The national post is tendering for its regional sorting halls and I want us in it. They need tilt-tray sorting robots: small battery vehicles that each carry one parcel across a steel deck and tip it sideways into a chute. Count on 3,000 a year. The award goes on price plus ten years of upkeep. So works cost must stay under about 1,300 euros, bearings and the like must be catalogue items, and the post's own fitters must be able to swap worn units with hand tools.

The deck is given: printed floor codes, 75 mm square, on a 560 mm grid, with plate joints up to 4 mm proud. Robots turn on the spot in neighbouring cells at the same time. Parcels are cartons and film mailers up to 5 kg. Bases up to 250 x 200 mm should lie flat, and people drop them up to 50 mm off centre. I need the tray floor no higher than 180 mm, and the edge the parcel leaves no higher than 150 mm. Fully loaded it does at least 2 m/s, gains 1.5 m/s2 and has its tray over within a second. If a gate opens or the radio goes quiet, it stops within 2 m. It runs 4 hours on a charge, is full again in a quarter of an hour, stays at 24 V, and weighs under 15 kg so one person can lift it off the deck.

The halls are dry, 5 to 40 °C, full of paper dust and scraps, and hands get close. A 12 mm test finger mustn't reach anything moving inside the body. You have our machine shop, welding and sheet metal, plus the usual outside people for castings, extrusions, plastics, rubber, springs, forming, plating, paint and circuit boards.

---

**What the brief works out to**

The robot may weigh 15 kg. I aim for 12 kg, so 17 kg loaded. Gaining speed or stopping at 1.5 m/s2 then takes 17 × 1.5 = 25.5 N, the largest drive force on a level deck. A 5 kg parcel weighs 49 N. Lying 50 mm off centre, it sets the load on the tray, its arms and the tilt drive.

**1. Turning inside one cell**

Two driven wheels stand on the body's cross axis, with a swivel castor ahead and one behind. The robot turns about its own middle, and its furthest point, the tray's end, sweeps a 490 mm circle. Two neighbours on the 560 mm grid clear each other by 70 mm. Driving at one end would move the turning centre there and lengthen the swept radius from 245 to about 415 mm.

The code camera looks down through the turning centre. From about 90 mm up, through a 70 mm opening, it sees about 84 mm of deck, enough for a 75 mm code that lies square and within 4.5 mm of the middle. If the steering can't hold that, the opening must grow. Crossed polarising films on lamps and lens suppress glare from the window and the steel.

**2. Hinge at the side, not in the middle**

Film mailers need a steep tray. At 55 degrees and a friction of 0.5, a parcel on the tray's flat floor still gains 9.81 × (0.82 − 0.5 × 0.57) = 5.2 m/s2. On the tray's rising edge the slope is only about 29 degrees, little more than the 27 at which it would stick, so film mailers are to be tested. A central hinge would drop the tray's edge by 186 × sin 55° = 152 mm. To clear the 138 mm cover, the tray floor would have to stand near 290 mm.

With the hinge 145 mm to the right and 96 mm up, the floor lies at 160 mm. The tipped rim reaches about 40 mm outside the body, and the parcel leaves it about 110 mm above the deck. The price is a long lever.

**3. Tilt drive beside the hinge**

- Needed: 49 N × 0.195 m for the off-centre parcel, plus about 1.6 N m for tray and arms, makes 11 N m.
- Given: an 80 W servo at 3,000 rpm through 50:1 and a 2:1 belt turns the tray at 180 deg/s. Its 0.25 N m becomes about 20 N m after losses.
- The belt sets the rating: 14 N m on the 31.8 mm pulley radius is 440 N. The driver limits the peak to 17 N m, which is 530 N for a moment, so the belt's life is to be tested.
- The 2201 bearings see under 0.4 kN, against about 1.4 kN static.

A 128 mm long gear motor in line with the hinge would either run into the right tyre or stick out of the front. It therefore lies parallel, inboard, and a toothed belt joins the two. The bearings are self-aligning, because they sit in the cheeks of a bent steel frame that may lean.

**4. Arms and rails carry the tray**

A hinge shaft across the wheel would run into the tyre, which is 90 mm high against the shaft's underside at 86. Both arms therefore stand ahead of the axle, at 126 and 64 mm, and the parcel overhangs them. Under a still load the rear arm carries at most (49 × 176 + 9 × 126) / 62 = 157 N. This acts 92 mm beyond the inner tray screw, where the 8 × 14 mm bar has a 4 mm thread through it: 14.5 N m / 131 mm3 = 110 MPa. 6061-T6 yields above 240 MPa, which leaves room for about half as much again while the tray speeds up.

Two 20 × 8 mm aluminium rails carry the overhang, so the ABS tray need not. Lowered, the tray lies on four rubber rests and needs no brake.

**5. Motors inside the wheels**

Each wheel needs 25.5 × 0.045 / 2 = 0.57 N m; a direct-drive hub motor gives 1.2 N m rated and 3 N m peak. At 533 rpm a 90 mm tyre runs 2.5 m/s. A gear motor like the tilt drive's would reach to within 15 mm of the robot's middle, and the camera needs 40 mm there. The stator sits on a fixed axle, its leads run through the axle's bore, and two 6001 bearings carry the wheel.

**6. Keeping the tyres on an uneven deck**

Four wheel positions on a rigid frame would leave a driven tyre hanging at a proud joint. The front castor therefore hangs on a sprung rocker with 5 mm of travel up and 3 mm down. I set it for about 33 N at the castor, still to be tested. At 153 mm ahead of the axle this holds 5.0 N m, against 49 × 0.05 = 2.5 N m from a parcel 50 mm forward.

**7. Energy and stopping**

A charge in a quarter of an hour rules out ordinary lithium cells at one or two times their capacity per hour. Lithium titanate takes 40 A into 6 Ah: 9 minutes. Its 144 Wh allow 36 W on average over four hours. The pack lies to the left, against the tilt drive's weight.

On a radio stop, or 200 ms of silence, both wheels follow one braking ramp. A timer then opens the drive relay whatever the processors do. With every run held to 2 m/s and the ramp to 1.5 m/s2, this takes 0.4 + 1.33 = 1.73 m. The model's control notes still have 2.5 for both, and must change.

**8. Closed against scraps and fingers**

The cover's arm slots are 11 mm wide. Walls hang from them beside the belt, and a pan under their inboard ends keeps dirt off the two front drivers. Each wheel has an arch and each castor a cup. The gaps round tyres and hub caps are smaller than the slots.

**How the pieces are made**

- Cover, skirt, tray and inner covers: injection moulded. Thermoforming cannot give the ribs, slot walls and screw seats. The large shells have 3 mm walls and 1.5 degrees of draft.
- Chassis and brackets: laser-cut and bent, 2 or 3 mm thick. No casting tool has to be paid off.
- Dowel holes are reamed together in a jig, because they set the wheels' toe.
- Hubs, hub covers, hub caps and bearing housings: turned from 6061. Shafts: C45, with ground journals.
- Tyres: polyurethane moulded onto the hubs, keyed by flutes and rings.
- Three identical driver boards serve wheels and tilt. Arms, wheel arches and castor cups each come in one version.
- Bought: motors, belt and pulleys, bearings, castors, battery, camera.

**Order of assembly and service**

1. Nuts, standoffs and dowels into the chassis.
2. Axle blocks, hub motors, axle caps, wheel arches.
3. Castors, charge port, drivers, camera.
4. The tilt module, built and belted on the bench, then set on two dowels. A jack screw sets the belt's tension.
5. Battery, strap, upper boards, cables, pan, and last the battery's plug.
6. Skirt from below, hub caps, cover with its one plug, tray.

No cable crosses a moving joint. Charge leads come in with the port.

**Check against the brief**

- Turning in the cell: met with the tray down, 490 mm. With it up the robot mustn't turn, so the controller must first wait for the tray sensor, a rule still to be written.
- Tray floor and leaving edge: met, 160 mm and about 110 mm against 180 and 150. With the wider floor asked for below, the tray's side ends 100 mm beyond the hinge and about 70 mm above it, and tips down to 96 + 70 × 0.57 − 100 × 0.82 = 54 mm. Do the post's chutes start that low?
- Parcel base of 250 x 200 mm: met when centred and square to the tray, whose flat floor reaches 138 mm to each side. Missed when it is turned, as its corners reach 160 mm, or lies 50 mm off centre: a corner then rides up on the curved edge. The tray needs a wider floor with fuller corners, flat out to √(125² + 100²) + 50 = 210 mm from the middle; that leaves 35 mm for the raised edge, which must be lower where parcels leave, or mailers stick. Still to be worked out are the edge's height, what carries the floor so far beyond today's ribs, and its way past the cover as it tips. The model that follows doesn't have this floor yet, and isn't to be released without it. Much larger bases bridge the tray's raised edges.
- 5 kg, 50 mm off centre: met for the arms' strength, by calculation. The plastic tray, and fatigue at the arms' threads, are to be tested. The blow of a dropped parcel is still to be worked out.
- Speed and acceleration: met by the motors. Runs are held to 2 m/s; the motors could do 2.5 m/s and 2 × 1.2 / 0.045 / 17 = 3.1 m/s2. Grip is to be tested.
- Tray over within a second: to be tested. The load takes 11 of the 17 N m, which leaves 6 N m to speed up about 0.3 kg m2 and the motor's own rotor; I expect about 0.6 s.
- Stop within 2 m: 1.73 m, to be tested. Empty, it needs a friction of about 0.3. From the motors' 2.5 m/s, a ramp of 2.5 m/s2 would need about 0.5, which is too much to count on with dusty steel.
- 4 mm joints: 5 mm up is enough for a castor on the joint. With the tyres on it, the front castor needs about 7 mm down, has 3, and hangs clear for a moment: the rocker needs more travel, or proof that the robot stays steady without it. Nodding and grip there are to be tested.
- Four hours and quarter-hour charge: to be tested, once the average draw is worked out against the 36 W. 24 V: met, by ten cells of 2.4 V in series.
- Mass: 12 kg estimated, to be weighed.
- Test finger: met for belt, shaft and motors, 11 mm at the widest way in. Missed from below: once the robot is lifted, a finger reaches the castors in their wells. They aren't driven and need the room to swivel: may they stay open below? On the deck the skirt leaves a 12 mm gap, which doesn't keep the finger out either, so it must come lower. The sinking tray can still pinch from outside, hardest under the rib nearest the hinge, 47 mm from it. Its driver adds at most 2 N m, so when empty it presses there with about 3.6 N m / 0.047 m = 77 N. Under a stuck 5 kg parcel it is (11 + 2) / 0.047 = 277 N, so the driver must stop and reverse whenever its encoder shows the tray held, which isn't in the model yet and is to be tested. Once a stop has cut the drives it can't, and the weight alone presses with 11 / 0.047 = 234 N: a trapped hand must then come free by lifting the tray, which is to be tested.
- 5 to 40 °C: wide rail holes let the tray grow. The rest is to be tested.
- Paper dust and scraps: to be tested. If the 7 mm drains clog, they must be made larger.
- Catalogue wear parts: met for bearings, belt and castors. The tyre is ours and changes with its hub. Will the post take that spare from us?
- Hand tools: met, but slow. A wheel change needs tray, cover, hub cap and wheel arch off, and on the right the pan and the tilt module too.
- Cost: not costed. Bent sheet, repeated parts and a single tilt motor serve it. The sum against 1,300 euros, and ten years of upkeep from the lives of belt, tyres and battery, are needed before the tender.

A forward parcel and a hard stop together make the robot nod on its spring. That stays open: a stiffer spring would take load off the tyres, so how far it nods must be worked out before the spring is settled.

design.py (build123d, millimetres) builds the pieces and their assembly, and ends with product, the parts list, where each made piece names the folder of its shop programs. Its other words: bodies: what moves as one, the first standing still; joins: how the copies of a body hold; joints: a tree, each at 0 in the pose drawn; after: joints that move first; loose: taken away before the rest moves; stops: copies that meet at the end of a range; couples: gears, screws, belts and cables; rolls: how it runs on the floor; springs: their two ends; order: each copy with the way it comes from, and how far; show: about six seconds of the product at work; along: threaded on before the wire is fixed; carries: the load of its use; yearly: how many are made in a year; spec: the ratings, loads, sizes and flows of such a product; turn: leaves its place by turning; drives: what moves each axis; tools: tool points with their payload; harnesses: wires and cables with their ends, holds and runs, cut to length. Part 1 of 4:

FILE: design.py
"""Tilt-tray parcel sorting robot, 5 kg. In its own frame the front is at -y and the left side at +x; the tray tips to the right."""

import functools
import math

from build123d import *


# ---------------------------------------------------------------- sizes

# Axes
WHEEL_D = 90
AXLE_Z = WHEEL_D / 2
TRACK = 320
HINGE_X, HINGE_Z = -145, 96
TILT_WORK, TILT_STOP = 55, 60
ARM_YS = (-126, -64)
CASTOR_Y = 170

# Cover and skirt
BODY_L, BODY_W = 460, 380
CORNER_R, END_R = 100, 300
SKIRT_Z, SEAM_Z, TOP_Z = 12, 78, 138
SHOULDER_R, HEEL_R = 18, 5
WALL = 3
DRAFT, DEEP_DRAFT = 1.5, 0.6
RIB_T, RIB_H, RIB_DRAFT, ROOT_R = 1.8, 8, 1, 0.75
LAP_T, LAP_H, LAP_PLAY = 1.2, 2.5, 0.6  # the play takes up the two shells' unequal shrinkage
SEAM_CHAMFER = 0.5
POST_X, POST_Y = 132, 184
SIDE_SCREW_X, SIDE_SCREW_Y = 183, 64
SIDE_BOSS_D, SIDE_CORE_D, SIDE_INSERT_D, SIDE_INSERT_L = 9.4, 5.6, 5, 8  # bosses in the skirt, cored from below, with M4 heat-set inserts
SCALLOP_W = 14
REST_X, REST_Y = 62, 187
REST_D, REST_TIP_D, REST_H, REST_STUD = 20, 16.8, 15, 18
SLOT_W, SLOT_XS = 11, (-153, 56)
SLOT_WALL, BELT_WALL_X, BELT_WALL_ZS, BELT_WALL_GAP = 2.2, -55, (88, 110), 2  # a collar hangs round each slot, and runs on down between its arm and the belt
DRAIN_SLOT_X, DRAIN_SLOT = -138, (30, 4)  # in the skirt's floor, under the arms' hubs
CAP_D, CAP_GAP = 54, 1.5
PORT_W, PORT_H, PORT_R, PORT_Z = 82, 30, 6, 70
WELLS = [(TRACK / 2, 44, 78), (155, 54, 60)]  # x, width and length: round the tyre and the hub, too close for a finger
BELLY_W, BELLY_L = 228, 330  # the opening under the chassis
BELLY_END_W, BELLY_END_L = 144, 422
NUT_ROOM = 9  # in the skirt's floor, round the chassis's nuts
SKIRT_SCREWS = [(s * x, y) for s in (1, -1) for x, y in ((92, -185), (103, 38), (92, 185))]
SWITCH_AT, SWITCH_HOLE, SWITCH_PANEL = (-75, 100), 20, WALL + 0.2  # x and z on the rear wall: it cuts the drives and brakes them
LAMP_AT, LAMP_HOLE = (-102, 100), 8.2

# Tray
TRAY_Z = 160
TRAY_RIM = [(186, 0, 173), (186, 50, 173), (184, 100, 173), (170, 146, 175), (129, 186, 182), (70, 228, 197), (0, 245, 207)]  # a quarter: outline, height of the crest
TRAY_FLARE = 48
TRAY_ROLL_R, TRAY_LIP = 4.5, 2.5
TRAY_SCREW_X, TRAY_HOLE = 42, 8
TRAY_BOSS_H, TRAY_SLEEVE_D, TRAY_SLEEVE_L = 7, 7, 5  # the screws clamp sleeve, rail and arm, and no plastic
RAIL_W, RAIL_T, RAIL_L, RAIL_PLAY = 20, 8, 276, 0.5  # two rails carry the tray where it overhangs the arms
RAIL_SCREW_YS, RAIL_HOLE = (-95, -32, 64, 126), 3.6  # wide holes, for the tray's growth when warm
TRAY_RIB_XS, TRAY_RIB_YS = range(-98, 99, 28), (*ARM_YS, -95, -32, 0, 64, 126)
TRAY_RIB_H, TRAY_RIB_END = 12, 130
TRAY_PAD_D = 14

PARCEL, PARCEL_AT = (114, 205, 118), (33, 62)

CLEAR = {2: 2.2, 3: 3.4, 4: 4.5, 5: 5.5, 6: 6.6}  # ISO 273 clearance holes
SINK = {3: 6.72, 4: 8.96, 5: 11.2}  # ISO 10642 heads
CLINCH = {3: 4.2, 4: 5.4, 5: 6.4}  # holes for self-clinching nuts and standoffs
INSERT_D, INSERT_L = 4, 5  # M3 heat-set inserts
DOWEL_D, DOWEL_L, DOWEL_SLIP = 4, 8, 4.05  # ISO 2338 m6: pressed into the chassis, a slip fit in what stands on it
BEARING_BORE, BEARING_D, BEARING_W = 12, 28, 8  # 6001-2RS
JOURNAL_D, SEAT_D, BEARING_LIP_D = BEARING_BORE - 0.01, BEARING_D - 0.02, 24  # g6 and N7: the inner ring slides on, the outer is pressed in
KEYS = {12: (4, 2.5, 1.8), 14: (4, 2.5, 1.8), 20: (6, 3.5, 2.8)}
KEY_L, LONG_KEY_L = 14, 20
LEAD_IN = 0.5
PLATE_T, SHEET_T = 3, 2

# Chassis
CHASSIS_Z = SKIRT_Z + WALL
DECK_Z = CHASSIS_Z + PLATE_T
CHASSIS_W, CHASSIS_INSET, CHASSIS_EAR_X, CHASSIS_WING_X = 238, 7, 143, 176  # the wing carries the battery's end
FLANGE_YS, FLANGE_Z, RELIEF = {-1: (-160, 160), 1: (-134, 45)}, 38, 6  # right and left
CASTOR_HOLE, CAMERA_HOLE = 90, 70

# Hub motor, along its axle from the middle of the tread, outward
TYRE_W, TYRE_EDGE_R = 35, 3
TYRE_KEY_Z, TYRE_KEY_W, TYRE_KEY_DEPTH = 8, 4, 1  # two rings hold the tyre sideways
FLUTES, FLUTE_D, FLUTE_DEPTH, FLUTE_L = 12, 10, 1.5, 29  # flutes across its seat carry the torque: 0.15 MPa on their flanks at 3 N m
HUB_D, HUB_BORE, HUB_MOUTH = 80, 68, -19
NOSE_D, NOSE_Z = 34, 25
CAP_Z, CAP_T = (BODY_W - TRACK) / 2, 9
OUTER_BEARING_Z, INNER_BEARING_Z, END_FLOAT = 11, -37, 0.2
STATOR_D, STATOR_BORE, STACK_Z, STACK_L, END_TURNS = 58, 14, -11, 18, 3
STATOR_HUB_D, STATOR_FACE = 30, -16
STATOR_TEETH, ROTOR_POLES, AIR_GAP, MAGNET_T = 12, 14, 0.5, 1.5
ROTOR_Z, ROTOR_L = -12, 20
LID_T, LID_WEB, LID_SPIGOT, LID_BOSS_D = 6, 3, 2, 36
LID_PCD, LID_SCREWS = 74, 6
RING_D, RING_BORE, RING_T, RING_Z = 40, 32, 3, -23
ENCODER_D, ENCODER_BORE, ENCODER_PCD, ENCODER_NOTCH = 52, 17.4, 24, 9
AXLE_END, AXLE_COLLAR_D, AXLE_BORE = -65, 17, 6.5
AXLE_FLATS, AXLE_FLATS_Z, AXLE_FLATS_L = 10, -55, 16.2
AXLE_SLOT_Z, AXLE_SLOT_L, AXLE_SLOT_W = -22.5, 11, 7
STATOR_KEY_Z = -4
BLOCK_W, BLOCK_L, BLOCK_SCREW_Y, BLOCK_THREAD = 16, 50, 12, 12
BLOCK_DOWEL_Y, BLOCK_DOWEL_HOLE = 20, (3.8, 8, DOWEL_SLIP, 7)  # drill, its depth, reamer, its depth
AXLE_CAP_T, CLAMP_GAP = 12, 0.3
AXLE_CAP_TOP = AXLE_Z + AXLE_FLATS / 2 + AXLE_CAP_T

# Wheel arches, which close the tyres off from boards, battery and belt
ARCH_T, ARCH_Z, ARCH_XS, ARCH_GAP = 1.5, CHASSIS_Z + 0.4, (114, 184), 0.5
ARCH_R, ARCH_NECK_R, ARCH_NECK_X = 49, 43, 138  # it narrows inboard, past the tilt frame
ARCH_TAB_W, ARCH_TAB_T, ARCH_SCREW_Y, ARCH_HEAD_HOLE = 49, 2, 20.5, 9.5

# Castors
CASTOR_D, CASTOR_W, CASTOR_H, CASTOR_TRAIL = 40, 16, 56, 17
CASTOR_PLATE, CASTOR_HOLES = 50, 38
CUP_T, CUP_D, CUP_DOME_R, CUP_TOP, CUP_TOP_R = 1.5, 84, 24, 56, 8  # a closed well round each castor's sweep
CARRIER_Z = CASTOR_H + CUP_T
BRIDGE_SPAN, BRIDGE_L, BRIDGE_SCREW = 88, 128, (56, 15)
BRIDGE_LIP_W, BRIDGE_LIP_Z = 76, 40
PIVOT_X, PIVOT_Z, PIVOT_D, PIVOT_EAR_R = 112, 46, 6, 9  # a long lever, which the castor's trail changes little
ROCKER_W, ROCKER_XS, ROCKER_SWING = 44, (PIVOT_X - 14, PIVOT_X + 10), (-1.5, 2.6)  # 3 down and 5 up at the castor
ROCKER_PLATE = [(ROCKER_XS[0], ROCKER_W / 2 - 2 * PLATE_T), (90, ROCKER_W / 2 - 2 * PLATE_T), (28, 28), (-28, 28), (-69, 12)]  # x, half the width
BUSH_D, BUSH_L, BUSH_FLANGE_D, BUSH_FLANGE_T = 8, 4, 12, 1
STAND_W, STAND_SCREW_Y = 24, 12
STAND_GAP = ROCKER_W + 2 * BUSH_FLANGE_T + 1
E_CLIPS, E_CLIP_SLOT, E_CLIP_T = {6: (5, 11), 8: (6, 12)}, 0.75, 0.7  # DIN 6799, by pin: groove and outside
PIN_PLAY, PIN_FLOAT, PIN_END = 0.05, 0.8, 3
SPRING_X, SPRING_POST_H, SPRING_GUIDE_L, SPRING_SEAT_D, SPRING_SEAT_T = -56, 35, 40, 20, 1.5
SPRING_D, SPRING_WIRE, SPRING_COILS, SPRING_FREE = 10, 1, 10.5, 46  # 33 N and 3 N/mm at the castor: level with 5 kg laid 100 ahead, or braked at 2.6 m/s2; empty, the tyres keep 37 N with it on a 5 mm step
SPRING_Z, SPRING_SEAT_Z = CARRIER_Z + PLATE_T, DECK_Z + SPRING_POST_H + SPRING_GUIDE_L - SPRING_SEAT_T
SPRING_FITTED = SPRING_SEAT_Z - SPRING_Z
BUMP_BORE, BUMP_L = 12, 23  # a rubber sleeve round the spring, met at 7.4 N m: 5 kg laid 150 ahead, or braked at 3.8 m/s2

# Tilt arms
ARM_T, ARM_BAR_H, ARM_RISE_LEAN, ARM_END = 8, 14, 9, 10
ARM_KNEE = [(72, 22), (88, 10)]  # inside and outside corner, from the hinge
ARM_HUB, ARM_LUG, ARM_SLIT, ARM_CLAMP_X = 16, 22, 2.5, -15
ARM_TAIL_XS, ARM_TAIL_L = (-9, 2), 47

# Tilt drive
TILT_Y = sum(ARM_YS) / 2
FRAME_W, FRAME_XS, FRAME_TONGUE = 92, (-109, -50), (-20, 64)  # the tongue: its end and its width
FRAME_HEAD = [(FRAME_XS[0], 42), (-172, 74), (-172, 123)]
GUARD_X, GUARD_L, GUARD_Z = -38, 48, 94
FRAME_FRONT, FRAME_REAR = [(-85, 123), (-85, GUARD_Z), (-50, GUARD_Z)], [(-118, 123), (-118, 100), (-98, 90), (-98, 60), (-78, 40), (-50, 40)]
FRAME_SCREWS = [(-96, -123), (-60, -123), (-79, -67), (-57, -67)]
FRAME_DOWELS, DOWEL_SLOT = [(-100, -107), (-29, -107)], (5.2, 4.2)  # the first stands in a reamed hole, the second in a slot that points at it
DRAIN_D, FRAME_DRAIN, MOTOR_DRAIN = 7, (-78, -123), (-41, -55)  # what comes through the cover's slots leaves here
JACK_Z, JACK_TAB_W, JACK_L = 45, 18, 20  # a screw that pushes the motor's bracket along its slots sets the belt's tension
ALIGNING_D, ALIGNING_W, ALIGNING_LIP_D, ALIGNING_NECK_D = 32, 14, 28, 16  # 2201-2RS, self-aligning: the bent cheeks may lean
ALIGNING_Z = -4.5  # from the cheek's outer face; the front bearing locates the shaft, which floats in the rear one
HOUSING_D, HOUSING_ZS, HOUSING_FLANGE_D, HOUSING_FLANGE_T, HOUSING_PCD = 38, (-6.5, 13), 54, 5, 46
HOUSING_BEVEL = 2  # clears the wheel arch
SHAFT_L, SHAFT_D, SHAFT_BODY_L, SHAFT_COLLAR_D = 120, 20, 80, 24
CIRCLIP_GROOVE, CIRCLIP_SLOT, CIRCLIP_T = 11.5, 1.1, 1  # DIN 471
BORE_CLIP_GROOVE, BORE_CLIP_SLOT, BORE_CLIP_T = 33.7, 1.3, 1.2  # DIN 472
STOP_D, STOP_ARM = 8, 41
SENSOR_AT, SENSOR_D, SENSOR_L, SENSOR_GAP = (-95, 97), 8, 30, 1
BELT_PITCH, BELT_W, BELT_TEETH, BELT_CENTRES = 5, 25, 64, 83.48  # HTD 320-5M
BELT_BACK, BELT_LAND = 1.17, 0.57
BELT_TOOTH = [(0.58, 1.94), (1.07, 1.61), (1.44, 0.97), (1.6, 0)]
PULLEY_TEETH, PINION_TEETH = 40, 20
PULLEY_FACE, PULLEY_FLANGE_T, PULLEY_FLANGE_D = BELT_W + 2, 1.5, 70
PULLEY_HUB_D, PULLEY_HUB_L = 40, 8  # the small pulley has neither hub nor flanges: it slides into the belt
SPACER_D, SPACER_PLAY = 32, 0.3  # between the front arm and the pulley: room for the cover's wall beside the belt
BELT_Y = ARM_YS[0] + (ARM_T + PULLEY_FACE) / 2 + PLATE_T + PULLEY_FLANGE_T  # the front arm stops on spacer and pulley, the pulley and the rear arm on the shaft's collar
MOTOR_Y, MOTOR_Z = -84, 72
MOTOR_X = HINGE_X + math.sqrt(BELT_CENTRES**2 - (HINGE_Z - MOTOR_Z) ** 2)
GEARHEAD_D, GEARHEAD_L, MOTOR_D, MOTOR_L, MOTOR_CAP_D, MOTOR_CAP_L = 56, 58, 57, 56, 44, 14
MOTOR_PILOT, MOTOR_PCD, MOTOR_SHAFT_D, MOTOR_SHAFT_L = 28, 46, 12, 35
BRACKET_W, BRACKET_FOOT, BRACKET_R, BRACKET_SCREW, BRACKET_TRAVEL = 80, 24, 31, (31, 13), 4
BRACKET_BAY, WASHER_T = (42, 26), 1

# Battery and charge port
BATTERY = (220, 72, 72)  # four staggered rows of ten cells at 19 pitch take 200 x 69 x 65; the protection board and fuse stand at one end
BATTERY_X, BATTERY_Y = 44, 88  # to the left, against the tilt drive's weight
PAD, PAD_X, PAD_T, PAD_SQUEEZE, SOFT_CORNER_R = (30, 64), 82, 3, 1, 4
BATTERY_Z = DECK_Z + PAD_T - PAD_SQUEEZE
STRAP_Z = BATTERY_Z + BATTERY[2] + PAD_T - PAD_SQUEEZE
STRAP_W, STRAP_L, STRAP_SCREW = 66, 262, (123.5, 22)
STRAP_PLAY = PAD_T - PAD_SQUEEZE  # foam lies on all six sides, and takes up a pack that is 1 larger or smaller
STRAP_LIP_L, STRAP_LIP_H = 212, 16
LINER = (STRAP_LIP_L - 4, 13)  # inside each lip, down to its edge
PORT_Y, PORT_WALL, PORT_PLATE = 205, 3, (90, 60)
PORT_FLARE_L, PORT_RIM = 9, 1  # the mouth is a funnel for the charger's blade
PORT_SCREW = (30, 46)
TONGUE_Y, TONGUE_T, TONGUE_L = 5.2, 2.2, 18
CONTACT_X, CONTACT_W, CONTACT_L, CONTACT_H, CONTACT_SCREW_H = 16, 20, 14, 31, 23
CONTACT_RAMP_L, CONTACT_RAMP = 8, 30  # its end is bent up to the tongue
SLEEVE_D = 8  # the contacts are clamped on metal sleeves, not on the plastic

# Camera
WINDOW_W, WINDOW_T, WINDOW_REBATE = 74, 2, 2.3
HOOD_WALL, HOOD_H, HOOD_TOP_W, HOOD_RIM_W, HOOD_RIM_H = 2, 72, 50, 79, 4
HOOD_FOOT_W = CAMERA_HOLE + 2 * HOOD_WALL - 0.5
HOOD_SCREW_Y, HOOD_EYE, HOOD_BOSS_D, HOOD_BOSS_H = 45, 34, 8, 5
CAMERA_W, CAMERA_SCREW, CAMERA_POST_H, LENS_D = 41, 17, 12, 14
POLARISER_T, LAMP_POLARISER_W, POLARISER_EYE, LENS_POLARISER_W = 0.3, 44, 11, 16  # crossed, against the lamps' glare in the window and the deck

# Boards: outline, screw holes, place
BOARD_T = 1.6
DRIVER, DRIVER_HOLES, DRIVER_STANDOFF = (50, 80), [(x, y) for x in (21, -21) for y in (36, -36)], 10
DRIVERS_AT = [(32, -85), (84, -89), (67, 0)]  # tilt, right wheel, left wheel
POWER, POWER_HOLES, POWER_X = (124, 70), [(x, y) for x in (34, -56) for y in (28, -28)], 76
MAIN, MAIN_HOLES, MAIN_X = (86, 70), [(x, y) for x in (38, -17) for y in (28, -28)], -39
MAIN_NOTCH = (7, 6)  # over the strap's screws
POWER_STUDS = [(x, 27) for x in (-44, -22)]  # charge minus and plus: dead while no charger is on the port
STUD_W, STUD_H, STUD_PIN_PITCH, STUD_PIN_HOLE = 10, 7, 4.435, 1.85
ENCODER_PADS_R = 12
STRAP_STANDOFF = 8
LIGHT, LIGHT_EYE = (44, 60), 16
SHIELD_XS, SHIELD_YS, SPOUT_W = (-46, 113), (-138, -41), 9  # a pan close under both slots; its spout sheds into the tilt frame, away from boards and belt
SHIELD_T, SHIELD_H, SHIELD_R, SHIELD_BOSS, SHIELD_POST_H = 1.5, 12, 6, (6.6, 3.5), 80

# Cable tie mounts
TIE_MOUNT_W, TIE_MOUNT_H = 13, 4
FLOOR_TIES = [(-64, -22, 90), (-14, -55, 0), (-47, 22, 90), (-47, -28, 90), (-8, -100, 90), (-76, -152, 0), (-10, -116, 0)]  # x, y, heading
LIP_TIE_XS, LIP_TIE_Z, HOOD_TIE_H, COVER_TIE = (44, 68, -38), 85, 44, (-84, 150)

# ---------------------------------------------------------------- helpers

ON = (Align.CENTER, Align.CENTER, Align.MIN)
UNDER = (Align.CENTER, Align.CENTER, Align.MAX)
CORNER_X = BODY_W / 2 - CORNER_R
CORNER_Y = BODY_L / 2 - END_R + math.sqrt((END_R - CORNER_R) ** 2 - CORNER_X**2)


def corners(x, y, about=(0, 0)):
    return [(about[0] + i * x, about[1] + j * y) for i in (1, -1) for j in (1, -1)]


def polar(radius, degrees, about=(0, 0)):
    return about[0] + radius * math.cos(math.radians(degrees)), about[1] + radius * math.sin(math.radians(degrees))


def bolt_circle(diameter, count, start=0, about=(0, 0)):
    return [polar(diameter / 2, start + 360 * k / count, about) for k in range(count)]


def level(z):
    return Plane.XY.offset(z)


def across(y):
    """The upright plane at y: sketched in x and z, extruded toward the front."""
    return Plane.XZ.offset(-y)


def roots(part, z):
    """The edges round all that stands on the large level face at z."""
    face = max((f for f in part.faces().filter_by(Plane.XY) if abs(f.center().Z - z) < 0.01), key=lambda f: f.area)
    return [edge for wire in face.inner_wires() for edge in wire.edges()]


def arch(radius, centre, foot):
    """A round top about the height centre, on legs that spread by the ribs' draft down to foot."""
    x, z = polar(radius, RIB_DRAFT, (0, centre))
    spread = x + (z - foot) * math.tan(math.radians(RIB_DRAFT))
    with BuildSketch() as outline:
        with BuildLine():
            Polyline((-x, z), (-spread, foot), (spread, foot), (x, z))
            ThreePointArc((x, z), (0, centre + radius), (-x, z))
        make_face()
    return outline.face()


def plan(inset=0):
    """The body's outline at the seam: straight sides, round corners, bowed ends."""
    side, end, radius = BODY_W / 2 - inset, BODY_L / 2 - inset, CORNER_R - inset
    x, y = polar(radius, math.degrees(math.acos(CORNER_X / (END_R - CORNER_R))), (CORNER_X, CORNER_Y))
    with BuildSketch() as outline:
        with BuildLine():
            for s in (1, -1):
                Line((s * side, -s * CORNER_Y), (s * side, s * CORNER_Y))
                RadiusArc((s * side, s * CORNER_Y), (s * x, s * y), -radius)
                ThreePointArc((s * x, s * y), (0, s * end), (-s * x, s * y))
                RadiusArc((-s * x, s * y), (-s * side, s * CORNER_Y), -radius)
        make_face()
    face = outline.face()
    return face if face.normal_at().Z > 0 else -face


# ---------------------------------------------------------------- cover, skirt and tray

SIDE_SCREWS = corners(SIDE_SCREW_X, SIDE_SCREW_Y)
COVER_SCREWS = corners(POST_X, POST_Y) + SIDE_SCREWS


@functools.cache
def cover_form(inset=0):
    """The cover as a full body, or with an inset the room under it."""
    with BuildPart() as form:
        extrude(level(SEAM_Z) * plan(inset), TOP_Z - SEAM_Z - inset, taper=DRAFT)
        fillet(form.edges().group_by(Axis.Z)[-1], SHOULDER_R - inset)
        for (x, y), (cx, cy) in zip(COVER_SCREWS, corners(CORNER_X, CORNER_Y) + corners(CORNER_X, SIDE_SCREW_Y)):  # scallops that lead down to the screws
            outward = math.degrees(math.atan2(y - cy, x - cx))
            with BuildSketch(level(TOP_Z), mode=Mode.PRIVATE) as mouth:
                with Locations(polar(SHOULDER_R, outward, (x, y))):
                    SlotCenterToCenter(2 * SHOULDER_R, SCALLOP_W + 2 * inset, rotation=outward)
            extrude(-mouth.sketch.face(), TOP_Z - SEAM_Z - WALL + inset, taper=DRAFT, mode=Mode.SUBTRACT)
    return form.part


def port_window():
    """The opening for the charge port, which cover and skirt share; its sides lean away from the seam."""
    half, low, high = PORT_W / 2 + 1, PORT_Z - PORT_H / 2 - 0.3, PORT_Z + PORT_H / 2 + 0.3
    side = [(half - abs(z - SEAM_Z) * math.tan(math.radians(DRAFT)), z) for z in (low, high)]
    with BuildPart() as window:
        with BuildSketch(across(BODY_L / 2 + 1)) as outline:
            Polygon(*side, *[(-x, z) for x, z in side[::-1]], align=None)
            fillet(outline.vertices(), PORT_R)
        extrude(amount=4 * WALL)
    return window.part


def rear_wall(x, z):
    """The plane that touches the cover's bowed rear wall there, facing out."""
    radius = END_R - (z - SEAM_Z) * math.tan(math.radians(DRAFT))
    turned_to = Pos(0, BODY_L / 2 - END_R, z) * Rot(0, 0, -math.degrees(math.asin(x / radius)))
    return turned_to * Pos(0, radius, 0) * Rot(DRAFT - 90, 0, 0)


PANEL_HOLES = [(rear_wall(*SWITCH_AT), SWITCH_HOLE), (rear_wall(*LAMP_AT), LAMP_HOLE)]


def slot_outline(y, margin=0):
    """An arm's slot on the cover's ceiling, facing down."""
    with BuildSketch(level(TOP_Z - WALL)) as outline:
        with Locations((sum(SLOT_XS) / 2, y)):
            RectangleRounded(SLOT_XS[1] - SLOT_XS[0] + 2 * margin, SLOT_W + 2 * margin, WALL + margin)
    return -outline.sketch.face()


def belt_wall(k):
    """Shuts the belt off from the front or the rear slot: the one ends at the pulley's flange, the other over shaft and gearhead"""
    ceiling, foot, flange = TOP_Z - WALL, BELT_WALL_ZS[k], HINGE_X + PULLEY_FLANGE_D / 2 + BELT_WALL_GAP
    edge = [(HINGE_X + 1, foot)] if k else [(flange - 1, HINGE_Z), (flange + 1, foot)]
    with BuildPart() as wall:
        extrude(slot_outline(ARM_YS[k], SLOT_WALL), ceiling - foot, taper=DEEP_DRAFT)
        with BuildSketch(across(TILT_Y)):
            Polygon((HINGE_X, ceiling), *edge, (BELT_WALL_X, foot), (BELT_WALL_X + 1, ceiling), align=None)
        extrude(amount=TILT_Y - ARM_YS[k], mode=Mode.INTERSECT)
    return wall.part


def pulley_room():
    """Round the pulley's flange, widening downward."""
    radius = PULLEY_FLANGE_D / 2 + BELT_WALL_GAP
    with BuildPart() as room:
        extrude(across(ARM_YS[0] + SLOT_W) * Pos(HINGE_X, 0) * arch(radius, HINGE_Z, SEAM_Z), SLOT_W, dir=(0, -1, 0))
    return room.part


def cover_moulding():
    ceiling = TOP_Z - WALL
    with BuildPart() as cover:
        add(cover_form())
        add(cover_form(WALL), mode=Mode.SUBTRACT)
        with BuildSketch(level(SEAM_Z)):  # tongue that laps inside the skirt
            add(plan(WALL - LAP_T))
            add(plan(WALL), mode=Mode.SUBTRACT)
            with Locations((0, BODY_L / 2)):
                Rectangle(PORT_W + 2 * PORT_R, 8 * WALL, mode=Mode.SUBTRACT)
            with Locations(*SIDE_SCREWS):
                Rectangle(8 * WALL, SIDE_BOSS_D + 1, mode=Mode.SUBTRACT)
        extrude(amount=-LAP_H)
        with BuildSketch(level(ceiling), mode=Mode.PRIVATE) as ribs:  # across the middle and beside the rests
            Rectangle(2 * CORNER_X + SLOT_W, RIB_T)
            with Locations(*[(0, s * (REST_Y + d * (REST_D / 2 + 1))) for s in (1, -1) for d in (1, -1)]):
                Rectangle(2 * REST_X + REST_D, RIB_T)
        extrude([-face for face in ribs.sketch.faces()], RIB_H, taper=RIB_DRAFT)
        extrude([slot_outline(y, SLOT_WALL) for y in ARM_YS], RIB_H, taper=DEEP_DRAFT)
        fillet(roots(cover.part, ceiling), ROOT_R)
        add([belt_wall(0), belt_wall(1)])
        add(pulley_room(), mode=Mode.SUBTRACT)
        for y in ARM_YS:
            extrude(slot_outline(y), ceiling - SEAM_Z, taper=-DEEP_DRAFT, mode=Mode.SUBTRACT)
            extrude(slot_outline(y), -WALL, mode=Mode.SUBTRACT)
        with BuildSketch(level(TOP_Z)):
            with Locations(*corners(REST_X, REST_Y)):
                Circle(CLEAR[6] / 2)
        extrude(amount=-WALL, mode=Mode.SUBTRACT)
        with Locations(*[(x, y, SEAM_Z) for x, y in COVER_SCREWS]):
            Cylinder(CLEAR[4] / 2, WALL, align=ON, mode=Mode.SUBTRACT)
        add(port_window(), mode=Mode.SUBTRACT)
    return cover.part


def make_cover():
    with BuildPart() as cover:
        add(cover_moulding())
        for at, d in PANEL_HOLES:
            with Locations(at):
                Cylinder(d / 2, 4 * WALL, mode=Mode.SUBTRACT)
    return cover.part


@functools.cache
def skirt_form(inset=0):
    """The skirt as a full body, or with an inset the room in it."""
    with BuildPart() as form:
        extrude(-(level(SEAM_Z) * plan(inset)), SEAM_Z - SKIRT_Z - inset, taper=DRAFT)
        fillet(form.edges().group_by(Axis.Z)[0], HEEL_R - inset)
    return form.part


def side_bosses():
    height = SEAM_Z - SKIRT_Z
    with BuildPart() as bosses:
        with Locations(*[(x, y, SKIRT_Z) for x, y in SIDE_SCREWS]):
            Cone(SIDE_BOSS_D / 2 + height * math.tan(math.radians(DEEP_DRAFT)), SIDE_BOSS_D / 2, height, align=ON)
        add(skirt_form(1), mode=Mode.INTERSECT)
    return bosses.part


def side_cores():
    depth = SEAM_Z - SIDE_INSERT_L - 1 - SKIRT_Z
    with BuildPart() as cores:
        with Locations(*[(x, y, SKIRT_Z) for x, y in SIDE_SCREWS]):
            Cone(SIDE_CORE_D / 2 + depth * math.tan(math.radians(DEEP_DRAFT)), SIDE_CORE_D / 2, depth, align=ON)
    return cores.part


def make_skirt():
    with BuildPart() as skirt:
        add(skirt_form())
        chamfer(skirt.edges().group_by(Axis.Z)[-1], SEAM_CHAMFER)
        add(skirt_form(WALL), mode=Mode.SUBTRACT)
        extrude(level(SEAM_Z) * plan(WALL - LAP_T - LAP_PLAY), -LAP_H - LAP_PLAY, mode=Mode.SUBTRACT)
        add(side_bosses())
        add(side_cores(), mode=Mode.SUBTRACT)
        with Locations(*SIDE_SCREWS):
            Cylinder(SIDE_INSERT_D / 2, SEAM_Z, align=ON, mode=Mode.SUBTRACT)
        with BuildSketch(level(SKIRT_Z)) as floor:
            Rectangle(BELLY_W, BELLY_L)
            Rectangle(BELLY_END_W, BELLY_END_L)
            with Locations(*SKIRT_SCREWS):
                Rectangle(26, 20, mode=Mode.SUBTRACT)
            fillet(floor.vertices(), 6)
            with GridLocations(0, 2 * CASTOR_Y, 1, 2):
                Circle(CASTOR_HOLE / 2 + 1)
            for x, width, length in WELLS:
                with GridLocations(2 * x, 0, 2, 1):
                    RectangleRounded(width, length, 4)
            with Locations(*SKIRT_SCREWS):
                Circle(CLEAR[4] / 2)
            with Locations(*corners(POST_X, POST_Y), *STRAP_SCREWS[:2]):
                Circle(NUT_ROOM / 2)
            with Locations((PIVOT_X, -CASTOR_Y)):
                SlotCenterToCenter(2 * STAND_SCREW_Y, NUT_ROOM, rotation=90)
            with Locations(*[(DRAIN_SLOT_X, y) for y in ARM_YS]):
                SlotOverall(*DRAIN_SLOT)
        extrude(amount=WALL, mode=Mode.SUBTRACT)
        with Locations((0, 0, AXLE_Z)):
            Cylinder(CAP_D / 2 + CAP_GAP, BODY_W, rotation=(0, 90, 0), mode=Mode.SUBTRACT)
        add(port_window(), mode=Mode.SUBTRACT)
    return skirt.part


@functools.cache
def tray_stations(count=12):
    """Places round the rim, count to each quarter, with their outward directions."""
    rim = Edge.make_spline([Vector(p) for p in TRAY_RIM], tangents=[(0, 1, 0), (-1, 0, 0)])
    quarter = [(rim @ (k / count), (rim % (k / count)).cross(Vector(0, 0, 1)).normalized()) for k in range(count + 1)]
    half = quarter + [[Vector(-x, y, z) for x, y, z in station] for station in quarter[-2:0:-1]]
    return [[Vector(s * x, s * y, z) for x, y, z in station] for s in (1, -1) for station in half]


def tray_profile(crest, depth):
    """The section from the floor to the lip, depth under the top face, as (outward from the rim, z): flare, roll, lip."""
    centre, start, knee = Vector(-TRAY_ROLL_R, crest - TRAY_ROLL_R), Vector(-TRAY_FLARE, TRAY_Z), Vector(-0.68 * TRAY_FLARE, TRAY_Z)
    reach = centre - knee
    slope = math.degrees(math.atan2(reach.Y, reach.X) + math.asin(TRAY_ROLL_R / reach.length))
    top = centre + Vector(polar(TRAY_ROLL_R, 90 + slope))
    flare = []
    for t in (0, 0.2, 0.4, 0.6, 0.8, 1):
        way = ((knee - start) * (1 - t) + (top - knee) * t).normalized()
        flare.append(start * (1 - t) ** 2 + knee * 2 * t * (1 - t) + top * t**2 + Vector(way.Y, -way.X) * depth)
    lean = 2 * DRAFT
    roll = [centre + Vector(polar(TRAY_ROLL_R - depth, 90 + slope - (90 + slope - lean) * k / 5)) for k in range(6)]
    return flare, roll, [roll[-1], roll[-1] + Vector(polar(TRAY_LIP, lean - 90))]


def tray_ring(points):
    """The closed curve through one point of each station's section."""
    places = [Vector(at.X, at.Y, p.Y) + out * p.X for (at, out), p in zip(tray_stations(), points)]
    seam = [(places[k + 1] - places[k - 1]) / 2 for k in (0, -1)]
    return Wire([Edge.make_spline(places, tangents=seam, periodic=True, parameters=list(range(len(places) + 1)), scale=False)])


@functools.cache
def tray_skin(depth):
    """Floor, flare, roll and lip as faces, depth under the top face, and the lip's edge."""
    sections = [tray_profile(at.Z, depth) for at, _ in tray_stations()]
    bands = [[tray_ring(points) for points in zip(*band)] for band in zip(*sections)]
    return [Face(bands[0][0]), *(face for rings in bands for face in Shell.make_loft(rings).faces())], bands[-1][-1]


def closed(faces):
    return Solid(Shell(faces)).fix()


def tray_dish(wall=WALL):
    (upper, outer), (lower, inner) = tray_skin(0), tray_skin(wall)
    return closed([*upper, *lower, *Shell.make_loft([outer, inner]).faces()])


TRAY_SCREWS = [(s * TRAY_SCREW_X, y) for y in ARM_YS for s in (-1, 1)]
RAIL_SCREWS = [(s * TRAY_SCREW_X, y) for s in (-1, 1) for y in RAIL_SCREW_YS]


def tray_underwork():
    """Ribs, bosses, the seats of the rails, and the pads that lie on the rests"""
    under, high, draft = TRAY_Z - WALL, 16, 0.25
    with BuildPart() as pads:
        with Locations(*[(x, y, TOP_Z + REST_H) for x, y in corners(REST_X, REST_Y)]):
            Cone(TRAY_PAD_D / 2, TRAY_PAD_D / 2 + draft, high, align=ON)
            Cone(TRAY_PAD_D / 2 - RIB_T + draft, TRAY_PAD_D / 2 - RIB_T, high, align=ON, mode=Mode.SUBTRACT)
        add(tray_dish(WALL / 2), mode=Mode.SUBTRACT)
    with BuildPart() as work:
        with Locations((0, 0, under)):  # this part of the floor carries them
            Box(2 * (TRAY_RIB_XS[-1] + WALL), 2 * (TRAY_RIB_END + WALL), WALL / 2, align=ON)
        for x in TRAY_RIB_XS:
            extrude(-(Pos(x, 0, under) * Face.make_rect(RIB_T, 2 * TRAY_RIB_END)), TRAY_RIB_H, taper=RIB_DRAFT)
        for y in TRAY_RIB_YS:
            extrude(-(Pos(0, y, under) * Face.make_rect(2 * TRAY_RIB_XS[-1], RIB_T)), TRAY_RIB_H, taper=RIB_DRAFT)
        for hole, places in ((TRAY_HOLE, TRAY_SCREWS), (INSERT_D, RAIL_SCREWS)):
            with Locations(*[(x, y, under) for x, y in places]):
                Cone(hole / 2 + RIB_T, hole / 2 + RIB_T + 0.15, TRAY_BOSS_H, align=UNDER)
        fillet([edge for edge in work.edges().filter_by(Plane.XY).filter_by_position(Axis.Z, under - 0.01, under + 0.01) if edge.length < TRAY_RIB_END], ROOT_R)
        for s in (1, -1):
            seat = Pos(s * TRAY_SCREW_X, 0, under - TRAY_BOSS_H) * Face.make_rect(RAIL_W + 2 * RAIL_PLAY, RAIL_L)
            extrude(-seat, TRAY_RIB_H, taper=-DRAFT, mode=Mode.SUBTRACT)
        with Locations(*[(x, y, under) for x, y in RAIL_SCREWS]):
            Cylinder(INSERT_D / 2, TRAY_BOSS_H, align=UNDER, mode=Mode.SUBTRACT)
        add(pads.solids().sort_by(Axis.Z)[:4])
    return work.part


def tray_screw_holes():
    with BuildPart() as holes:
        with Locations(*[(x, y, TRAY_Z) for x, y in TRAY_SCREWS]):
            Cone(TRAY_HOLE / 2 - 0.15, TRAY_HOLE / 2, WALL + TRAY_BOSS_H, align=UNDER)
    return holes.part


def make_tray():
    with BuildPart() as tray:
        add(tray_dish())
        add(tray_underwork())
        add(tray_screw_holes(), mode=Mode.SUBTRACT)
    return tray.part


def make_tray_rail():
    with BuildPart() as rail:
        Box(RAIL_W, RAIL_L, RAIL_T, align=ON)
        for d, ys in ((CLEAR[4], ARM_YS), (RAIL_HOLE, RAIL_SCREW_YS)):
            with Locations(*[(0, y) for y in ys]):
                Hole(d / 2)
    return rail.part


# ---------------------------------------------------------------- sheet metal


def bent(path, t):
    """The section of a sheet whose middle follows path, bent with an inner radius of one thickness."""
    points = [Vector(p) for p in path]
    normals = [Vector(a.Y - b.Y, b.X - a.X).normalized() * t / 2 for a, b in zip(points, points[1:])]
    shifts = [normals[0], *((a + b) / (1 + a.dot(b) / a.dot(a)) for a, b in zip(normals, normals[1:])), normals[-1]]
    with BuildSketch() as section:
        Polygon(*[p - s for p, s in zip(points, shifts)], *[p + s for p, s in zip(points, shifts)][::-1], align=None)
        for p, shift, a, b in zip(points[1:], shifts[1:], normals, normals[1:]):
            inward = shift * math.copysign(1, a.cross(b).Z)
            fillet(section.vertices().sort_by_distance(p + inward)[0], t)
            fillet(section.vertices().sort_by_distance(p - inward)[0], 2 * t)
    return section.sketch


def channel(width, low, high, t):
    """A U, sized over its outside."""
    x = (width - t) / 2
    return bent([(-x, high), (-x, low + t / 2), (x, low + t / 2), (x, high)], t)


def hat(span, length, under):
    """A hat that stands on the chassis, sized by the room inside it."""
    half = [((span + SHEET_T) / 2, under + SHEET_T / 2), ((span + SHEET_T) / 2, DECK_Z + SHEET_T / 2), (length / 2, DECK_Z + SHEET_T / 2)]
    return bent([(-x, z) for x, z in half[::-1]] + half, SHEET_T)


BLOCK_X = TRACK / 2 + AXLE_FLATS_Z
BLOCK_SCREWS = corners(BLOCK_X, BLOCK_SCREW_Y)
DOWELS = corners(BLOCK_X, BLOCK_DOWEL_Y) + FRAME_DOWELS
BRIDGE_SCREWS = corners(*BRIDGE_SCREW, (0, CASTOR_Y))
STAND_SCREWS = [(PIVOT_X, -CASTOR_Y + s * STAND_SCREW_Y) for s in (1, -1)]
STRAP_SCREWS = corners(*STRAP_SCREW, (BATTERY_X, BATTERY_Y))
HOOD_SCREWS = [(0, s * HOOD_SCREW_Y) for s in (1, -1)]
CHASSIS_NUTS = corners(POST_X, POST_Y) + BRIDGE_SCREWS + STAND_SCREWS + STRAP_SCREWS + HOOD_SCREWS
BRACKET_SCREWS = [(MOTOR_X + s * BRACKET_SCREW[0], MOTOR_Y + BRACKET_SCREW[1]) for s in (1, -1)]
DRIVER_POSTS = [(x + u, y + v) for x, y in DRIVERS_AT for u, v in DRIVER_HOLES]
SHIELD_POSTS = [DRIVER_POSTS[k] for k in (2, 4, 5, 7)]  # those that the arms leave free from above
STRAP_POSTS = [(at + x - BATTERY_X, y) for at, holes in ((POWER_X, POWER_HOLES), (MAIN_X, MAIN_HOLES)) for x, y in holes]
CASTOR_SCREWS = corners(CASTOR_HOLES / 2, CASTOR_HOLES / 2)
STOP_AT = polar(ARM_TAIL_XS[1] + STOP_D / 2, TILT_STOP, polar(STOP_ARM, TILT_STOP - 90, (HINGE_X, HINGE_Z)))
HOUSING_SCREWS = bolt_circle(HOUSING_PCD, 4, 45, (HINGE_X, HINGE_Z))
JACK_X, JACK_Y = FRAME_XS[0] - 2 * PLATE_T, MOTOR_Y - PLATE_T / 2  # the outer face of its tab; the edge of the bracket


def make_chassis():
    holes = [(CLINCH[4], CHASSIS_NUTS + SKIRT_SCREWS), (CLINCH[5], [(SPRING_X, -CASTOR_Y)]), (CLINCH[3], DRIVER_POSTS),
             (CLEAR[5], BLOCK_SCREWS + FRAME_SCREWS), (DOWEL_D, DOWELS), (DRAIN_D, [FRAME_DRAIN, MOTOR_DRAIN]), (CASTOR_HOLE, [(0, CASTOR_Y), (0, -CASTOR_Y)])]
    middle, x = CHASSIS_Z + PLATE_T / 2, (CHASSIS_W - PLATE_T) / 2
    with BuildPart() as chassis:
        for s, (front, rear) in FLANGE_YS.items():
            extrude(across(front) * bent([(0, middle), (s * x, middle), (s * x, FLANGE_Z)], PLATE_T), rear - front, dir=(0, 1, 0))
        fillet(chassis.edges().filter_by(Axis.X).group_by(Axis.Z)[-1], 4)
        with BuildSketch(level(CHASSIS_Z)) as floor:  # the ends, with ears for the cover's posts, and the wing
            Rectangle(2 * CHASSIS_EAR_X, BODY_L)
            Rectangle(CHASSIS_WING_X, BODY_L / 2, align=Align.MIN)
            add(plan(CHASSIS_INSET), mode=Mode.INTERSECT)
            for s, (front, rear) in FLANGE_YS.items():
                with Locations((s * (CHASSIS_W - 3 * PLATE_T), (front + rear) / 2)):
                    RectangleRounded(CHASSIS_W, rear - front + 2 * RELIEF, 2, mode=Mode.SUBTRACT)
            fillet([v for v in floor.vertices() if abs(v.X) > CHASSIS_EAR_X - 1], 4)
        extrude(amount=PLATE_T)
        with BuildSketch(level(CHASSIS_Z)):
            RectangleRounded(CAMERA_HOLE, CAMERA_HOLE, 4)
            for d, places in holes:
                with Locations(*places):
                    Circle(d / 2)
            with Locations(*BRACKET_SCREWS):  # their heads and washers, reached from below
                SlotCenterToCenter(BRACKET_TRAVEL, 12)
        extrude(amount=PLATE_T, mode=Mode.SUBTRACT)
    return chassis.part


def make_castor_bridge():
    middle, lip = CARRIER_Z + SHEET_T / 2, PORT_Y - CASTOR_Y
    with BuildPart() as bridge:
        extrude(Plane.YZ * bent([(0, middle), (lip - SHEET_T / 2, middle), (lip - SHEET_T / 2, BRIDGE_LIP_Z)], SHEET_T), BRIDGE_LIP_W / 2, both=True)
        fillet(bridge.edges().filter_by(Axis.Y).group_by(Axis.Z)[0], 2)
        extrude(Plane.XZ * hat(BRIDGE_SPAN, BRIDGE_L, CARRIER_Z), CASTOR_PLATE / 2, both=True)
        fillet(bridge.edges().filter_by(Axis.Z).group_by(lambda e: abs(e.center().X))[-1], 3)
        with BuildSketch():
            with Locations(*CASTOR_SCREWS):
                Circle(CLINCH[4] / 2)
            with Locations(*corners(*BRIDGE_SCREW)):
                SlotCenterToCenter(1, CLEAR[4])
        extrude(amount=TOP_Z, mode=Mode.SUBTRACT)
        with BuildSketch(across(lip)):  # nuts for the charge port
            with Locations(*[(s * PORT_SCREW[0], PORT_SCREW[1]) for s in (1, -1)]):
                Circle(CLINCH[4] / 2)
        extrude(amount=SHEET_T, mode=Mode.SUBTRACT)
    return bridge.part


def make_castor_rocker():
    y, middle, low = (ROCKER_W - PLATE_T) / 2, CARRIER_Z + PLATE_T / 2, PIVOT_Z - PIVOT_EAR_R
    with BuildPart() as rocker:
        extrude(Plane.YZ.offset(ROCKER_XS[0]) * bent([(-y, low), (-y, middle), (y, middle), (y, low)], PLATE_T), ROCKER_XS[1] - ROCKER_XS[0], dir=(1, 0, 0))
        fillet(rocker.edges().filter_by(Axis.Y).group_by(Axis.Z)[0], 6)
        with BuildSketch(level(CARRIER_Z)) as lever:  # the spring presses on its tail, which swings between the post and the bump stop
            Polygon(*ROCKER_PLATE, *[(x, -y) for x, y in ROCKER_PLATE[::-1]], align=None)
            fillet([v for v in lever.vertices() if v.X < ROCKER_XS[0] - 1], 6)
        extrude(amount=PLATE_T)
        with BuildSketch(level(CARRIER_Z)):
            with Locations(*CASTOR_SCREWS):
                Circle(CLINCH[4] / 2)
            with Locations((SPRING_X, 0)):
                SlotCenterToCenter(1.5, CLEAR[6])
        extrude(amount=PLATE_T, mode=Mode.SUBTRACT)
        with Locations((PIVOT_X, 0, PIVOT_Z)):
            Cylinder(BUSH_D / 2, ROCKER_W, rotation=(90, 0, 0), mode=Mode.SUBTRACT)
    return rocker.part


def make_rocker_stand():
    width = STAND_GAP + 2 * SHEET_T
    with BuildPart() as stand:
        extrude(Plane.YZ * channel(width, DECK_Z, PIVOT_Z + PIVOT_EAR_R, SHEET_T), STAND_W / 2, both=True)
        fillet(stand.edges().filter_by(Axis.Y).group_by(Axis.Z)[-1], PIVOT_EAR_R)
        with Locations(*[(0, s * STAND_SCREW_Y, DECK_Z) for s in (1, -1)]):
            Hole(CLEAR[4] / 2)
        with Locations((0, 0, PIVOT_Z)):
            Cylinder(PIVOT_D / 2, width, rotation=(90, 0, 0), mode=Mode.SUBTRACT)
    return stand.part


def make_battery_strap():
    y, middle, low = BATTERY[1] / 2 + STRAP_PLAY + SHEET_T / 2, STRAP_Z + SHEET_T / 2, STRAP_Z - STRAP_LIP_H
    with BuildPart() as strap:
        extrude(Plane.YZ * bent([(-y, low), (-y, middle), (y, middle), (y, low)], SHEET_T), STRAP_LIP_L / 2, both=True)
        fillet(strap.edges().filter_by(Axis.Y).group_by(Axis.Z)[0], 2)
        extrude(Plane.XZ * hat(BATTERY[0] + 2 * STRAP_PLAY, STRAP_L, STRAP_Z), STRAP_W / 2, both=True)
        fillet(strap.edges().filter_by(Axis.Z).group_by(lambda e: abs(e.center().X))[-1], 3)
        with BuildSketch():
            with Locations(*STRAP_POSTS):
                Circle(CLINCH[3] / 2)
            with Locations(*corners(*STRAP_SCREW)):
                SlotCenterToCenter(1, CLEAR[4])
        extrude(amount=TOP_Z, mode=Mode.SUBTRACT)
    return strap.part


def make_tilt_frame():
    (left, right), root = FRAME_XS, DECK_Z + 3 * PLATE_T
    x, y = GUARD_X - PLATE_T / 2, (PLATE_T - FRAME_W) / 2
    with BuildPart() as frame:
        extrude(level(root) * bent([(MOTOR_X, y), (x, y), (x, GUARD_L - FRAME_W / 2)], PLATE_T), GUARD_Z - root, dir=(0, 0, 1))
        fillet(frame.edges().filter_by(Axis.X).group_by(Axis.Y)[-1], 6)
        extrude(Plane.YZ.offset(left) * channel(FRAME_W, DECK_Z, root, PLATE_T), right - left, dir=(1, 0, 0))
        for y, edge, holes in ((PLATE_T - FRAME_W / 2, FRAME_FRONT, [(SENSOR_AT, SENSOR_D + 0.5)]), (FRAME_W / 2, FRAME_REAR, [])):
            with BuildSketch(across(y)) as cheek:
                Polygon(*[(left, root), *FRAME_HEAD, *edge, (right, root)][::-1], align=None)
                fillet([v for v in cheek.vertices() if v.Y > root + 1], 6)
                with Locations((HINGE_X, HINGE_Z)):  # the housing's seat, and the slot that the shaft is lowered through
                    Circle(HOUSING_D / 2 + 0.1, mode=Mode.SUBTRACT)
                    Rectangle(BEARING_BORE + 2, HOUSING_D, align=(Align.CENTER, Align.MIN), mode=Mode.SUBTRACT)
                for at, d in [*holes, (STOP_AT, STOP_D), *((at, 3) for at in HOUSING_SCREWS)]:
                    with Locations(at):
                        Circle(d / 2, mode=Mode.SUBTRACT)
            extrude(amount=PLATE_T)
        with BuildSketch(level(DECK_Z)):  # tongue under the motor bracket
            with Locations((right, 0)):
                RectangleRounded(2 * (FRAME_TONGUE[0] - right), FRAME_TONGUE[1], 6)
        extrude(amount=PLATE_T)
        tab = [(left + PLATE_T, DECK_Z + PLATE_T / 2), (JACK_X + PLATE_T / 2, DECK_Z + PLATE_T / 2), (JACK_X + PLATE_T / 2, JACK_Z + 7)]
        extrude(across(JACK_Y - TILT_Y) * bent(tab, PLATE_T), JACK_TAB_W / 2, both=True)
        fillet(frame.edges(Select.LAST).filter_by(Axis.X).group_by(Axis.Z)[-1], 3)
        with Locations((JACK_X, JACK_Y - TILT_Y, JACK_Z)):
            Cylinder(4 / 2, 2 * PLATE_T, rotation=(0, 90, 0), mode=Mode.SUBTRACT)
        with BuildSketch(Plane((0, -TILT_Y, DECK_Z))):
            for d, places in ((CLINCH[5], FRAME_SCREWS), (DOWEL_SLIP, FRAME_DOWELS[:1]), (DRAIN_D, [FRAME_DRAIN])):
                with Locations(*places):
                    Circle(d / 2)
            with Locations(FRAME_DOWELS[1]):
                SlotOverall(*DOWEL_SLOT)
            with Locations(*BRACKET_SCREWS):  # slots to tighten the belt
                SlotCenterToCenter(BRACKET_TRAVEL, CLEAR[5])
        extrude(amount=PLATE_T, mode=Mode.SUBTRACT)
    return frame.part

def make_motor_bracket():
    """About the middle of the gear motor's face, which lies on y = 0."""
    floor = DECK_Z + PLATE_T - MOTOR_Z
    root, shoulder = floor + 3 * PLATE_T, JACK_Z + 2 * PLATE_T - MOTOR_Z
    reach = Vector(BRACKET_W / 2, shoulder)
    touch = polar(BRACKET_R, math.degrees(math.atan2(reach.Y, reach.X) + math.acos(BRACKET_R / reach.length)))
    with BuildPart() as bracket:
        extrude(Plane.YZ * bent([(-PLATE_T / 2, root), (-PLATE_T / 2, floor + PLATE_T / 2), (BRACKET_FOOT, floor + PLATE_T / 2)], PLATE_T), BRACKET_W / 2, both=True)
        fillet(bracket.edges().filter_by(Axis.Z).group_by(Axis.Y)[-1], 3)
        with BuildSketch(across(0)):
            with BuildLine():
                side = [touch, (BRACKET_W / 2, shoulder), (BRACKET_W / 2, root)]
                Polyline(*[(-x, z) for x, z in side], *side[::-1])
                ThreePointArc(touch, (0, BRACKET_R), (-touch[0], touch[1]))
            make_face()
            Circle(MOTOR_PILOT / 2 + 0.15, mode=Mode.SUBTRACT)
            with PolarLocations(MOTOR_PCD / 2, 4, 45):
                Circle(CLEAR[4] / 2, mode=Mode.SUBTRACT)
        extrude(amount=PLATE_T)
        with BuildSketch(level(floor)):  # its own nuts, and a bay round the frame's
            with Locations(*[(s * BRACKET_SCREW[0], BRACKET_SCREW[1]) for s in (1, -1)]):
                Circle(CLINCH[5] / 2)
            with Locations((0, BRACKET_FOOT)):
                RectangleRounded(*BRACKET_BAY, 3)
        extrude(amount=PLATE_T, mode=Mode.SUBTRACT)
    return bracket.part


def make_charge_contact():
    with BuildPart() as contact:
        path = [polar(CONTACT_RAMP_L, 90 - CONTACT_RAMP, (0, CONTACT_L)), (0, CONTACT_L), (0, -SHEET_T / 2), (CONTACT_H, -SHEET_T / 2)]
        extrude(Plane.YZ * bent(path, SHEET_T), CONTACT_W / 2, both=True)
        ends = [contact.faces().sort_by(axis)[-1] for axis in (Axis.Y, Axis.Z)]
        fillet([edge for face in ends for edge in face.edges().group_by(SortBy.LENGTH)[0]], 3)
        with Locations((0, CONTACT_SCREW_H, 0)):
            Hole(CLEAR[5] / 2)
    return contact.part


def plate(size, t, radius, holes=(), d=3.2):
    with BuildPart() as flat:
        with BuildSketch():
            RectangleRounded(*size, radius)
            for at in holes:
                with Locations(at):
                    Circle(d / 2, mode=Mode.SUBTRACT)
        extrude(amount=t)
    return flat.part


def make_battery_pad():
    return plate(PAD, PAD_T, SOFT_CORNER_R)


def make_battery_liner():
    return plate(LINER, PAD_T, SOFT_CORNER_R)


def make_arm_spacer():
    width, _, depth = KEYS[SHAFT_D]
    with BuildPart() as spacer:
        with BuildSketch():
            Circle(SPACER_D / 2)
            Circle((SHAFT_D + SPACER_PLAY) / 2, mode=Mode.SUBTRACT)
            Rectangle(SHAFT_D / 2 + depth, width + SPACER_PLAY, align=(Align.MIN, Align.CENTER), mode=Mode.SUBTRACT)
        extrude(amount=PLATE_T)
    return spacer.part


def make_camera_window():
    return plate((WINDOW_W, WINDOW_W), WINDOW_T, 6)


def make_lamp_polariser():
    return plate((LAMP_POLARISER_W, LAMP_POLARISER_W), POLARISER_T, SOFT_CORNER_R, [(0, 0)], POLARISER_EYE)


def make_lens_polariser():
    return plate((LENS_POLARISER_W, LENS_POLARISER_W), POLARISER_T, SOFT_CORNER_R)


# ---------------------------------------------------------------- turned and milled pieces


def chamfered(*points):
    """A turned section as (radius, z), from corners (diameter, z) or (diameter, z, chamfer)."""
    places, section = [Vector(p[0] / 2, p[1]) for p in points], []
    for k, (p, at) in enumerate(zip(points, places)):
        section += [at + (near - at).normalized() * p[2] for near in (places[k - 1], places[(k + 1) % len(places)])] if len(p) > 2 else [at]
    return [(p.X, p.Y) for p in section]


def turned(section):
    with BuildPart() as piece:
        with BuildSketch(Plane.XZ):
            Polygon(*section, align=None)
        revolve(axis=Axis.Z)
    return piece.part


def tube(outside, bore, z, length):
    return turned(chamfered((bore, z), (outside, z), (outside, z + length), (bore, z + length)))


def drilled(d, depth, thread=0, thread_depth=0):
    """A blind hole down from z = 0, with the point of a 140 degree drill and its thread."""
    mouth = [(thread, 0), (thread, -thread_depth), (d, -thread_depth)] if thread else [(d, 0)]
    return turned(chamfered((0, 0), *mouth, (d, -depth), (0, -depth - d / 2 * math.tan(math.radians(20)))))


def keyway(shaft_d, z, length):
    """The pocket for a key on the +x side of a shaft."""
    width, depth, _ = KEYS[shaft_d]
    with BuildPart() as pocket:
        with BuildSketch(Plane.YZ.offset(shaft_d / 2 - depth)):
            with Locations((0, z)):
                SlotOverall(length, width, rotation=90)
        extrude(amount=width)
    return pocket.part


def keyed_bore(d, reach):
    """A bore with its keyway toward +x, reach to each side of z = 0."""
    width, _, depth = KEYS[d]
    with BuildPart() as bore:
        with BuildSketch():
            Circle(d / 2)
            Rectangle(d / 2 + depth, width, align=(Align.MIN, Align.CENTER))
        extrude(amount=reach, both=True)
    return bore.part


HUB_SECTION = chamfered((0, NOSE_Z), (NOSE_D - 0.06, NOSE_Z, LEAD_IN), (NOSE_D - 0.06, TYRE_W / 2), (HUB_D, TYRE_W / 2), (HUB_D, HUB_MOUTH, LEAD_IN),
                        (HUB_BORE, HUB_MOUTH, LEAD_IN), (HUB_BORE, ROTOR_Z + ROTOR_L), (HUB_BORE - 4, ROTOR_Z + ROTOR_L), (HUB_BORE - 4, OUTER_BEARING_Z),
                        (SEAT_D, OUTER_BEARING_Z, LEAD_IN), (SEAT_D, OUTER_BEARING_Z + BEARING_W), (BEARING_LIP_D, OUTER_BEARING_Z + BEARING_W),
                        (BEARING_LIP_D, OUTER_BEARING_Z + BEARING_W + 0.5), (0, OUTER_BEARING_Z + BEARING_W + 0.5))
FLUTES_AT = bolt_circle(HUB_D + FLUTE_D - 2 * FLUTE_DEPTH, FLUTES, 180 / FLUTES)  # between the cover's screws
LID_Z = HUB_MOUTH - LID_T
LID_HOLE = (2.5, 9, 3, 7)  # drill, its depth, thread, its depth
LID_SECTION = chamfered((BEARING_LIP_D, INNER_BEARING_Z - 2), (LID_BOSS_D, INNER_BEARING_Z - 2, LEAD_IN), (LID_BOSS_D, LID_Z), (HUB_D, LID_Z), (HUB_D, HUB_MOUTH),
                        (HUB_BORE - 0.04, HUB_MOUTH), (HUB_BORE - 0.04, HUB_MOUTH + LID_SPIGOT, LEAD_IN), (HUB_BORE - 6, HUB_MOUTH + LID_SPIGOT), (HUB_BORE - 6, LID_Z + LID_WEB),
                        (RING_D + 0.1, LID_Z + LID_WEB), (RING_D + 0.1, RING_Z), (SEAT_D, RING_Z, LEAD_IN), (SEAT_D, INNER_BEARING_Z), (BEARING_LIP_D, INNER_BEARING_Z))
CAP_SECTION = chamfered((CLEAR[4], CAP_Z, (SINK[4] - CLEAR[4]) / 2), (CAP_D, CAP_Z, 1), (CAP_D, CAP_Z - CAP_T, LEAD_IN), (NOSE_D, CAP_Z - CAP_T, LEAD_IN), (NOSE_D, NOSE_Z), (CLEAR[4], NOSE_Z))
AXLE_TIP = OUTER_BEARING_Z + BEARING_W
AXLE_BORE_L, AXLE_SHOULDER = AXLE_SLOT_Z - AXLE_END, INNER_BEARING_Z + BEARING_W + END_FLOAT
AXLE_SECTION = chamfered((0, AXLE_TIP), (JOURNAL_D, AXLE_TIP, LEAD_IN), (JOURNAL_D, OUTER_BEARING_Z), (STATOR_BORE - 0.04, OUTER_BEARING_Z, 0.3), (STATOR_BORE - 0.04, STATOR_FACE),
                         (AXLE_COLLAR_D, STATOR_FACE), (AXLE_COLLAR_D, AXLE_SHOULDER), (JOURNAL_D, AXLE_SHOULDER), (JOURNAL_D, AXLE_END, LEAD_IN), (0, AXLE_END))
ALIGNING_SEAT_D, BORE_CLIP_Z = ALIGNING_D - 0.02, ALIGNING_Z + ALIGNING_W
HOUSING_SECTION = chamfered((ALIGNING_SEAT_D, HOUSING_ZS[1], LEAD_IN), (HOUSING_D, HOUSING_ZS[1], HOUSING_BEVEL), (HOUSING_D, HOUSING_FLANGE_T), (HOUSING_FLANGE_D, HOUSING_FLANGE_T, LEAD_IN),
                            (HOUSING_FLANGE_D, 0), (HOUSING_D, 0), (HOUSING_D, HOUSING_ZS[0], LEAD_IN), (ALIGNING_LIP_D, HOUSING_ZS[0]), (ALIGNING_LIP_D, ALIGNING_Z), (ALIGNING_SEAT_D, ALIGNING_Z))
SHAFT_BODY_D, SHAFT_SHOULDER = SHAFT_D - 0.05, FRAME_W / 2 + ALIGNING_Z  # z runs from the shaft's middle toward the front
